**Product: tulip contact for a 12 kV withdrawable circuit breaker**

**Who and why**
- Switchgear builders need a round plug-in socket that stays on the breaker's contact arm and grips a fixed pin each time the truck is racked in. A three-pole breaker takes six.
- It carries current but never switches it.

**Volume and cost**
- 30,000 a year; factory cost aim 30 dollars.

**Electrical**
- 630 A, 50 Hz; 20 kA for 4 s, 50 kA peak.
- New contact loses at most 10 W; temperature rise at most 65 K.
- IEC 62271-200 switchgear. The surrounding spout provides the insulation.

**Must fit**
- Fixed pin: 35 mm across, 45 mm long, tip radius 3 mm, up to 2 mm off centre.
- Arm: 35 mm across, then a groove 28 mm across and 9 mm long, then an end bead 32 mm across and 5 mm long with a square rear face.
- Truck home: 8 to 16 mm between pin end and arm end.

**Size and mass**
- At most 90 mm across, in any state, and 65 mm long.
- At most 400 g.

**Use**
- Push onto a centred, greased pin: at most 250 N.
- Fitted to the arm once, by one person, with at most 250 N; a simple tool is allowed.
- Must stay on the arm when the pin is withdrawn.
- Replaced whole on site, without dismantling the arm or dropping loose parts.
- Indoor air, -25 to 40 °C; cleaned and greased at service.

**Our shop**
- An electrical hardware maker with lathes, mills, saws, wire forming, presses, cold heading, brazing and plating. Foundries, forges, extruders and moulders supply us.

# The design

**Two diameters and a bead**

The contact has to grip 35 mm at one end and 28 mm at the other, and the 28 mm end must first pass a 32 mm bead. I measure heights from the contact's breaker-side end and radii from the axis.

The simplest tulip is a copper sleeve slotted into fingers. Each finger would have to open by at least 2 mm at the bead. A finger 45 mm long and 2.5 mm thick then sees 3 × 120,000 × 2 × 2.5 / (2 × 45²) = 444 MPa, even with no preload. Copper yields well below that. So copper carries the current, and separate steel springs give the force.

**How many contact spots**

The 50 kA peak decides this. With twelve fingers, each spot carries 4,167 A. At 34 N I estimate 75 micro-ohms for a clean silver spot, which gives 0.31 V; silver melts at about 0.37 V. Six fingers at double the force would have about 53 micro-ohms each but carry 8,333 A, which gives 0.44 V. I take twelve.

Twelve separate slots would give the same nose force, but I put the fingers in six pairs. That halves the slots to punch and leaves about 22 mm of open air between pairs at the post circle, where single fingers would leave 11 mm.

**The finger**

Each finger is a flat plate of ETP copper, 2.66 mm thick and silver plated. Its waist runs from radius 23 to 32.7 mm, so 52.5 A flows through about 26 mm², or 2.0 A/mm². At the notch for the front ring at least 16.6 mm² is left, or at most 3.2 A/mm². Plates 5 mm deeper would run cooler, but would add 88 g to a 360 g contact and push the springs past the 90 mm limit as the bead passes.

In a fault, 1,667 A for 4 s warms the waist by about 130 K from 105 °C. The notch is denser, but it is only 4 mm long, and heat spreads about 20 mm through copper in that time.

The front nose crests at height 50.5 mm with a free bore of 33.7 mm, so the pin lifts it by 0.65 mm. A 50° ramp gathers the pin and a 15° land leads it on to the crest. The rear nose has a free bore of 25.7 mm, so the groove holds it lifted by 1.15 mm. Its upper flank is square and overlaps the bead by 2 mm, though its rounded corner leaves only about 0.6 mm of that flat. Below the crest it flares out to centre the bead.

At 360,000 plates a year I stamp them. Slicing an extruded copper profile would turn much of it into saw dust and leave sawn faces. The inner edge is pierced full and then shaved during blanking, so one stroke cuts both noses and both ring seats. That matters because these edges set the bores. Tumbling rounds the edges to 0.4 mm, so pin and arm bear on a smooth shoulder.

**A cage that lets go**

With nothing plugged in, something must stop the plates closing and keep them in place. A cage turned from solid would start as 1.1 kg of stainless bar and end at about 80 g. Two stamped rings and three headed posts do the same job, which the cost aim favours. Both rings come from one die.

Each ring is 1.9 mm thick, with six slots 5.7 mm wide for pairs of 5.32 mm. The plates rest on slot roots at radius 25.2 mm. A notch in each plate straddles the front ring with 0.35 mm of play either way. Once pin and arm lift the plates off the roots, the whole spring force reaches the noses.

Rings and springs encircle one phase, so magnetic steel would heat up. The rings and posts are stainless 304, the springs 316. The posts are 5 mm across and 36 mm between shoulders, with 4 mm tenons riveted over. They stand midway between pairs, inside the springs.

**Springs that pull from the start**

A lift of 0.65 mm is too little to build the force by stretch alone. I use closed rings of extension spring, close-wound with 20 N of initial tension. Wire of 1.3 mm, a mean coil of 4.7 mm and about 142 coils give 1.7 N/mm. A spring turns 60° at each pair, so it presses the pair inward with its own tension.

At rest the springs pull 28 N at the front and 27 N at the rear. Mated, each plate presses the pin with 34 N and the arm with 39 N. Two springs straddle each nose. A single one would have to pull twice as hard, and the stress in its hook would double. With two springs that stress is about 600 MPa mated but about 900 MPa as the bead passes, so a single one would exceed the wire's 1,650 MPa.

Passing the bead lifts the rear noses by 3.15 mm and closes the mouth in, so the top spring goes slack. The plate's upper lip stands 3.9 mm above that seat's floor, of which the tilt leaves 3.2 mm. That keeps on even a spring that is 2% long.

**Putting it together, on and off**

Three posts go into the rear ring, the front ring goes on with its slots in line, and all six tenons are riveted. The plates slide in radially, notch over the front ring. Then each spring is laid round its seats, stretched and hooked, the two middle ones first. The joints are staggered. There are no screws and no bought parts.

To fit the contact, a 3° cone is set on the bead and later leaves through the mouth. The push is 12 × 57 N × tan(3° + 9.6°), about 153 N, or 160 N rounded up. Without the cone I estimate about 650 N, so the tool isn't optional. To remove it, a six-jaw spreader goes in through the mouth and lifts the waists until the rear noses clear the bead. The lips keep all four springs on.

**Check against the brief**

- **630 A, 10 W:** met on paper. Clean spots and copper make about 15 micro-ohms; I allow 20, which gives 8 W. To be measured.
- **65 K rise, indoor air up to 40 °C:** to be tested. Together they allow 105 °C, which silvered copper and stainless steel stand.
- **20 kA for 4 s, 50 kA peak:** to be type tested. With the longest springs the spot voltage rises to about 0.35 V, which is a thin margin and counts on an even share of the current. Before release the load test needs a lower limit too, to reject weak springs.
- **Diameter, 90 mm:** met; about 77 mm mated and 82 mm while passing the bead.
- **Length, 65 mm:** met, 62 mm.
- **Mass, 400 g:** met; rated 360 g, and about 366 g as drawn.
- **Pin overlap:** met. The pin reaches at least 14 mm past the front noses.
- **Push onto the pin, 250 N:** 12 × 34 N × tan(15° + 9.6°) = 187 N, or about 203 N with the strongest springs that pass the load test. That holds at a friction of 0.17. Poor grease at 0.24 together with the shortest springs, at 40 N, would give about 260 N and miss the limit. So the load test rejects front springs that pull more than 37 N when mated: 12 × 37 × tan(15° + 13.5°) = 241 N, at the price of more scrap. That is only 9 N under the limit on an estimated friction, so the push is still to be tested with the chosen grease, also at -25 °C, where grease stiffens. If it fails, the 15° land must get shallower.
- **Pin 2 mm off centre:** the ramp has room for it, and the contact tilts on the arm. The force is to be tested.
- **Fitting, 250 N:** not shown yet. With the cone I estimate 110 to 210 N depending on grease, and about 230 N if the springs are also at their shortest, which is close for a guessed friction. To be measured.
- **Staying on the arm:** sliding drags with about 69 N against the square flanks. Pull-off is to be tested.
- **Whole replacement:** the layout allows it, with the spreader. To be tested with springs 2% long, because the top one then hangs about 1 mm loose all round and only the lips hold it. On a level arm that slack gathers to about 2 mm underneath. Lips of 1.8 mm, of which the tilt leaves 1.4 mm, would let the spring drop off and, lost in the cubicle, it could start an arc. The 3.9 mm lips still overlap it by about 1 mm, and cost 3 mm of length and 9 g.
- **Cost, 30 dollars:** not costed in full. The springs take about half, so plates, silver, cage and assembly must be costed against the rest before release. One plate form, one ring die and headed posts serve it.

The springs are the weak spot. I form them in the rounded hexagon in which they lie, and I estimate 15 minutes and 3.80 dollars each on the wire former, which is half the cost aim for four. At 120,000 springs a year that makes 30,000 machine hours, more than three wire formers running day and night, so the volume stays open until forming gets quicker or the machines are found. The third spring has its joint on a pair and slightly larger hooks, so it needs a second forming program. A coil index of 3.6 is tight, so first articles need a wrap test. Free length scatters by 2%, which alone would move the pin force between 28 and 40 N; the load test cuts that off at 37 N. On a withdrawn truck a long top spring can lie slack in its seat. Every spring is load tested on a gauge of its mated size, because the initial tension is only a calculated value until then.

design.py (build123d, millimetres) builds the pieces and their assembly, and ends with product, the parts list, where each made piece names the folder of its shop programs. Its other words: bodies: what moves as one, the first standing still; joins: how the copies of a body hold; joints: a tree, each at 0 in the pose drawn; after: joints that move first; holds_by: the pair that keeps a setting, or hand, or load; flexible: thin and springy; stops: copies that meet at the end of a range; order: each copy with the way it comes from, and how far; show: about six seconds of the product at work; set: formed after fitting; bends: pressed aside as the other moves; part_of: the larger machine; in_place: wound, tied or threaded where it sits; yearly: how many are made in a year; spec: the ratings, loads, sizes and flows of such a product; turn: leaves its place by turning; tools: tool points with their payload; tolerances: datums, sizes and fits that matter, by piece.

FILE: design.py
"""Bundled tulip contact, 12 kV 630 A. It stands on its arm end; the mouth for the fixed pin is on top."""
from itertools import pairwise
from math import ceil, cos, degrees, radians, sin, tan

from build123d import *


OUTSIDE_D, LENGTH = 74, 62
BUNDLES = 6
BUNDLE_ANGLE = 360 / BUNDLES

# Mates: fixed contact 35 of a 12 kV withdrawable cubicle, and the groove behind the contact arm's bead
PIN_D, FRONT_BORE = 35, 33.7  # free bore 34 +0/-0.6
GROOVE_D, BEAD_D, REAR_BORE = 28, 32, 25.7  # free bore 26 +0/-0.6
BAND = 0.075  # of each edge that sets a bore; with the front nose's overhang they add up to that 0.6 at worst

# Cage
RING_D, RING_BORE, RING_T = 68, 40, 1.9
ROOT_R = 25.2  # the slot roots, on which the plates rest
SLOT_W, SLOT_MOUTH_R, SLOT_ROOT_R = 5.7, 1, 0.25
POST_D, POST_LENGTH, POST_CIRCLE = 5, 36, 52
POSTS = 3
TENON_D, TENON_HOLE = 4, 4.1
HEAD_D, HEAD_H, HEAD_R = 5.6, 1.5, 0.6  # riveted over after fitting
REAR_RING_Z = 2.4
FRONT_RING_Z = REAR_RING_Z + RING_T + POST_LENGTH

# Finger plate: radii from the contact's axis, heights from the heel
PLATE_T = 2.66
WAIST_R, BACK_R = 23, 32.7
EDGE_R = 0.4  # tumbled round, so that pin and arm bear on a smooth shoulder
NOSE_Z, NOSE_R = 50.5, 5
LAND, LAND_Z = 15, 55  # the shallow slope on which the pin lifts the nose, in degrees from the axis, and its top
RAMP, UNDERCUT, RAMP_BLEND = 50, 60, 4  # the front nose's flanks, in degrees from the axis
REAR_NOSE_Z, CATCH_Z = 11.5, 13  # its crest, and the square flank that catches behind the arm's bead
# The lead-in flares out wider than the bead to centre it, and its arc flattens as the springs tighten
LEAD_IN_R, FLARE, STEP_Z = 6, 60, 5.2
# The notch straddles the front ring. It widens outward to its floor, so that the ring stays on its flat floor as the cage floats
NOTCH_MOUTH, NOTCH_FLOOR, NOTCH_R = 2, 4, 0.55
NOTCH_Z = FRONT_RING_Z + RING_T / 2
SEAT_R, SEAT_FLANK = 3.1, 35  # the spring seats
LIP_R = 35.4  # keeps the top spring on, even 2% long, while the mouth closes in, as the heels spread over the bead
CORNER_R, END_R = 1.4, 0.8
LIFT = 1.8  # how far the pin may lift a plate off the front ring, with the cage floated to one side
ROCK = [-2.5, 6.5]  # degrees: mouth spread by an off-centre pin, to heel spread by the bead

# Garter spring: a close-wound extension spring with initial tension, hooked into a ring. It is drawn at its free length, which is
# 5.4 less than the way round its seats at the front and 4.8 less at the rear. At 1.7 N/mm it pulls 28 and 27 N at rest;
# mated, each plate presses the pin with 34 N and the arm with 39 N. Each is load tested on a gauge of its mated size,
# where a front spring that pulls more than 37 N is rejected
# Spring-hard 316 wire (EN 10270-3 1.4401), 1650 MPa after stress relief; it stays non-magnetic, permeability under 1.05
SPRING_D = 6
WIRE_D, PITCH = 1.3, 1.31  # the coils press on each other inside the ring and fan open only outside
INITIAL_TENSION = 20  # newtons, wound in
FRONT_BITE, REAR_BITE = 0.9, 0.8  # drawn this far into the seats that it presses on
COIL_R = (SPRING_D - WIRE_D) / 2
WRAP_COILS, SPAN_COILS = 15, 9.5  # fanned over a bundle, and straight to the next: 9 and 10 in turn
SIDE_COILS = WRAP_COILS + SPAN_COILS
FAN = BUNDLE_ANGLE / WRAP_COILS
HOOK_ROOM = 5.25  # coils left out for the joint; the odd quarter crosses the two hooks
COILS = BUNDLES * SIDE_COILS - HOOK_ROOM
HOOK_ARC = 255  # the throats stay open by one wire
LAY_R = PITCH * (SPAN_COILS + 0.5 / sin(radians(FAN / 2)))  # of the wire where it crosses a bundle
LAY_ASIDE = PITCH * (SPAN_COILS % 1) / tan(radians(BUNDLE_ANGLE))  # centres the ring of unequal spans
# Three joints lie between bundles. That of the third spring lies on one, so it is formed as a piece of its own
JOINT, THIRD_JOINT = 10, 0  # in coils from a bundle
HOOKS = {JOINT: (2.35, 61), THIRD_JOINT: (2.63, 59)}  # their radius, and the angle by which they are raised
# Height, turn and flip of each spring, from the top. The joints are staggered
SPRING_PLACES = [(54, 240, 180), (45.7, 0, 0), (16, 300 - degrees(LAY_ASIDE / LAY_R), 0), (7.7, 180, 0)]


def nose_tip(bore, height, radius, upper, lower):
    """Where a rounded nose's flanks meet; upper and lower are their angles from the axis."""
    reach, lean = radius / cos(radians(upper + lower) / 2), radians(lower - upper) / 2
    return bore / 2 + radius - reach * cos(lean), height - reach * sin(lean)


def spring_seat(z, bite, lip=BACK_R):
    """A seat's lower lip, floor and upper lip."""
    vee = LAY_R - WIRE_D / 2 + bite + SEAT_R - SEAT_R / cos(radians(SEAT_FLANK))
    slope = tan(radians(SEAT_FLANK))
    return [(BACK_R, z - (BACK_R - vee) / slope, CORNER_R), (vee, z, SEAT_R), (lip, z + (lip - vee) / slope, CORNER_R)]


def finger_outline():
    """The plate's corners as (radius, height, rounding), from the heel up the back and down the inner edge."""
    top, second, third, bottom = [z for z, _, _ in SPRING_PLACES]
    seats = [*spring_seat(bottom, REAR_BITE), *spring_seat(third, REAR_BITE),
             *spring_seat(second, FRONT_BITE), *spring_seat(top, FRONT_BITE, LIP_R)]
    tip_r, tip_z = nose_tip(FRONT_BORE, NOSE_Z, NOSE_R, LAND, UNDERCUT)
    land_r = tip_r + (LAND_Z - tip_z) * tan(radians(LAND))
    front_nose = [(land_r + (LENGTH - LAND_Z) * tan(radians(RAMP)), LENGTH, RAMP_BLEND), (land_r, LAND_Z, RAMP_BLEND),
                  (tip_r, tip_z, NOSE_R), (WAIST_R, tip_z - (WAIST_R - tip_r) / tan(radians(UNDERCUT)), CORNER_R)]
    notch = [(r, NOTCH_Z + width / 2, NOTCH_R) for r, width in
             [(WAIST_R, NOTCH_MOUTH), (ROOT_R, NOTCH_FLOOR), (ROOT_R, -NOTCH_FLOOR), (WAIST_R, -NOTCH_MOUTH)]]
    tip_r, tip_z = nose_tip(REAR_BORE, REAR_NOSE_Z, LEAD_IN_R, 0, FLARE)
    rear_nose = [(WAIST_R, CATCH_Z, CORNER_R), (tip_r, CATCH_Z, CORNER_R), (tip_r, tip_z, LEAD_IN_R),
                 (tip_r + (tip_z - STEP_Z) * tan(radians(FLARE)), STEP_Z, RAMP_BLEND), (ROOT_R, STEP_Z, NOTCH_R)]
    heel = [(ROOT_R, 0, END_R), (BACK_R, 0, END_R)]
    return heel + seats + [(LIP_R, LENGTH, END_R)] + front_nose + notch + rear_nose


def make_finger_plate():
    corners = finger_outline()
    with BuildPart() as plate:
        with BuildSketch(Plane.XZ) as profile:
            Polygon(*[(r, z) for r, z, _ in corners], align=None)
            for r, z, rounding in corners:
                fillet(profile.vertices().sort_by_distance((r, z, 0))[0], rounding)
        extrude(amount=PLATE_T / 2, both=True)
        fillet(plate.faces().filter_by(Axis.Y).edges(), EDGE_R)
    return plate.part


def make_support_ring():
    with BuildPart() as ring:
        with BuildSketch() as plan:
            Circle(RING_D / 2)
            with PolarLocations(ROOT_R, BUNDLES):
                Rectangle(RING_D / 2, SLOT_W, align=(Align.MIN, Align.CENTER), mode=Mode.SUBTRACT)
            fillet(plan.vertices().sort_by_distance((0, 0, 0))[-2 * BUNDLES:], SLOT_MOUTH_R)
            fillet(plan.vertices().sort_by_distance((0, 0, 0))[:2 * BUNDLES], SLOT_ROOT_R)
            Circle(RING_BORE / 2, mode=Mode.SUBTRACT)
            with PolarLocations(POST_CIRCLE / 2, POSTS, BUNDLE_ANGLE / 2):
                Circle(TENON_HOLE / 2, mode=Mode.SUBTRACT)
        extrude(amount=RING_T)
    return ring.part


def make_spacer_post():
    with BuildPart() as post:
        with BuildSketch(Plane.XY.offset(POST_LENGTH / 2 + RING_T)):
            Circle(HEAD_D / 2)
        extrude(amount=HEAD_H)
        fillet(post.edges().sort_by(Axis.Z)[-1], HEAD_R)
        mirror(about=Plane.XY)
        Cylinder(TENON_D / 2, POST_LENGTH + 2 * RING_T)
        Cylinder(POST_D / 2, POST_LENGTH)
    return post.part


def fanned(coil):
    """Whether that coil, counted from a bundle, is turned against the one before."""
    return (coil + WRAP_COILS / 2) % SIDE_COILS < WRAP_COILS


def coil_plane(coil):
    """The plane across the spring so many coils from a bundle; its x points at the wire."""
    place = Pos(LAY_R, LAY_ASIDE) * Rot(0, 0, FAN / 2)
    for n in range(int(coil)):
        place *= Location((0, PITCH), FAN * fanned(n + 1))
    across = Plane((COIL_R, PITCH * (coil % 1), 0), x_dir=(-1, 0, 0), z_dir=(0, 1, 0))
    return Plane(place * across.location * Rot(0, 0, 360 * coil))


def coil_runs(joint):
    """The straight runs of coils, from the joint all round and back to it."""
    first = joint + HOOK_ROOM / 2
    return list(pairwise([first, *filter(fanned, range(ceil(first), ceil(first + COILS))), first + COILS]))


def spring_hooks(joint):
    """The two end coils, raised until they reach through each other."""
    runs, (radius, lift) = coil_runs(joint), HOOKS[joint]
    hook = Pos(COIL_R, 0) * Rot(0, lift, 0) * Pos(-radius, 0) * Edge.make_circle(radius, Plane.XY, 0, HOOK_ARC)
    return coil_plane(runs[0][0]) * Rot(180, 0, 0) * hook, coil_plane(runs[-1][1]) * hook


def make_garter_spring(joint=JOINT):
    coils = [coil_plane(a) * Edge.make_helix(PITCH, PITCH * (b - a), COIL_R) for a, b in coil_runs(joint)]
    first, second = spring_hooks(joint)
    path = Wire([first, *coils, second])
    with BuildPart() as spring:
        with BuildSketch(Plane(coils[1] @ 0.5, z_dir=coils[1] % 0.5)):
            Circle(WIRE_D / 2)
        sweep(path=path, clean=False)
    return spring.part


def make_third_garter_spring():
    return make_garter_spring(THIRD_JOINT)


PLATE_PLACES = [Rot(0, 0, BUNDLE_ANGLE * i) * Pos(0, side * PLATE_T / 2, 0) for i in range(BUNDLES) for side in (-1, 1)]
PLATES = dict(enumerate(PLATE_PLACES, 1))
SPRINGS = ["Garter spring-2", "Third garter spring-1", "Garter spring-1", "Garter spring-3"]


def pose(arm_d, pin_d=None):
    """The plates with their rear noses on a diameter of the arm, and their front on the pin or else on the front ring."""
    front_z, front = (NOSE_Z, (pin_d - FRONT_BORE) / 2) if pin_d else (NOTCH_Z, 0)
    slope = ((arm_d - REAR_BORE) / 2 - front) / (front_z - REAR_NOSE_Z)
    moves = {"slide": front + slope * (front_z - NOTCH_Z), "turn": degrees(slope)}
    return {f"lift {n}.{way}": round(value, 2) for n in PLATES for way, value in moves.items()}


if __name__ == "__main__":
    ring, post, plate, spring = make_support_ring(), make_spacer_post(), make_finger_plate(), make_garter_spring()
    top, second, third, bottom = [Pos(0, 0, z) * Rot(0, 0, turn) * Rot(flip, 0, 0) for z, turn, flip in SPRING_PLACES]
    assembly = Compound(children=[
        Pos(0, 0, REAR_RING_Z) * ring,  # Support ring-1
        Pos(0, 0, FRONT_RING_Z) * ring,  # Support ring-2
        *[Pos(0, 0, FRONT_RING_Z - POST_LENGTH / 2) * place * post for place in PolarLocations(POST_CIRCLE / 2, POSTS, BUNDLE_ANGLE / 2)],  # Spacer post
        *[place * plate for place in PLATE_PLACES],  # Finger plate
        *[place * spring for place in (top, second, bottom)],  # Garter spring
        third * make_third_garter_spring(),  # Third garter spring-1
    ])

product = {
    "name": "Bundled tulip contact",
    "yearly": 30000,
    "part_of": "withdrawable medium-voltage circuit breaker",
    "pieces": {
        "Support ring": {"folder": "support_ring", "material": "stainless steel 304", "finish": "polished stainless steel"},
        "Spacer post": {"folder": "spacer_post", "material": "stainless steel 304", "finish": "stainless steel", "set": True},
        "Finger plate": {"folder": "finger_plate", "material": "copper ETP", "finish": "silver"},
        "Garter spring": {"folder": "garter_spring", "material": "stainless steel 316", "finish": "stainless steel", "flexible": True},
        "Third garter spring": {"folder": "third_garter_spring", "material": "stainless steel 316", "finish": "stainless steel", "flexible": True},
    },
    "bodies": {"cage": [], **{f"plate {n}": [f"Finger plate-{n}"] for n in PLATES}},
    "joins": [[f"Spacer post-{n + 1}", f"Support ring-{k}", "stake"] for n in range(POSTS) for k in (1, 2)],
    # Pin and arm lift the plates and end their outward travel; the springs return them to the slot roots
    "joints": [{"name": f"lift {n}", "type": "turn-slide", "on": "cage", "moves": f"plate {n}",
                "at": (place * Pos(ROOT_R, 0, NOTCH_Z)).position, "axis": place.x_axis.direction, "about": -place.y_axis.direction,
                "range": {"slide": [0, LIFT], "turn": ROCK}, "after": {f"lift {n}.slide": LIFT}, "holds_by": "load"}
               for n, place in PLATES.items()],
    "stops": [{"joint": f"lift {n}.slide", "at": 0, "between": [f"Finger plate-{n}", f"Support ring-{k}"]} for n in PLATES for k in (1, 2)],
    "bends": [[spring, f"Finger plate-{n}"] for spring in SPRINGS for n in PLATES],
    "order": [
        {"put": ["Support ring-1"]},
        {"put": [f"Spacer post-{n + 1}" for n in range(POSTS)], "from": [0, 0, 1], "travel": 15},
        {"put": ["Support ring-2"], "from": [0, 0, 1], "travel": 15},
        *[{"put": [f"Finger plate-{n}"], "from": place.x_axis.direction, "travel": 25} for n, place in PLATES.items()],
        # Each spring is laid round its seats, stretched and hooked, the middle two first
        *[{"put": [spring], "in_place": "opened"} for spring in SPRINGS],
    ],
    "show": [{"move": pose(*on), "seconds": 0.75} for on in
             [[BEAD_D], [GROOVE_D], *2 * [[GROOVE_D, PIN_D], [GROOVE_D]], [BEAD_D], [REAR_BORE]]],
    # Slot roots, the plate's two seats on them and its two noses share the band of the free bores
    "tolerances": {"Support ring": {"features": [{"at": [ROOT_R, 0, RING_T / 2], "place": BAND / 2}]},
                   "Finger plate": {"features": [{"at": [ROOT_R, 0, REAR_RING_Z], "place": BAND / 2},
                                                 {"at": [ROOT_R, 0, NOTCH_Z], "place": BAND / 2},
                                                 {"at": [FRONT_BORE / 2, 0, NOSE_Z], "position": BAND},
                                                 {"at": [REAR_BORE / 2, 0, REAR_NOSE_Z], "position": BAND}]}},
    "spec": {"volts": 12000, "amps": 630, "hz": 50, "ka": 20, "bil_kv": 75, "watts_lost": 8, "cooling": "AN",
             "size": [OUTSIDE_D, None, LENGTH], "grams": 360, "celsius": [-25, 105],
             "mates": [["Finger plate-1", f"tulip {PIN_D}", [0, 0, LENGTH], [0, 0, 1]]],
             "swap": {"pull": [0, 0, 1], "grip": "Support ring-2", "live": False, "tools": True,
                      "release": "a six-jaw spreader through the mouth lifts the waists just above the bead; all four springs stay on"}},
}
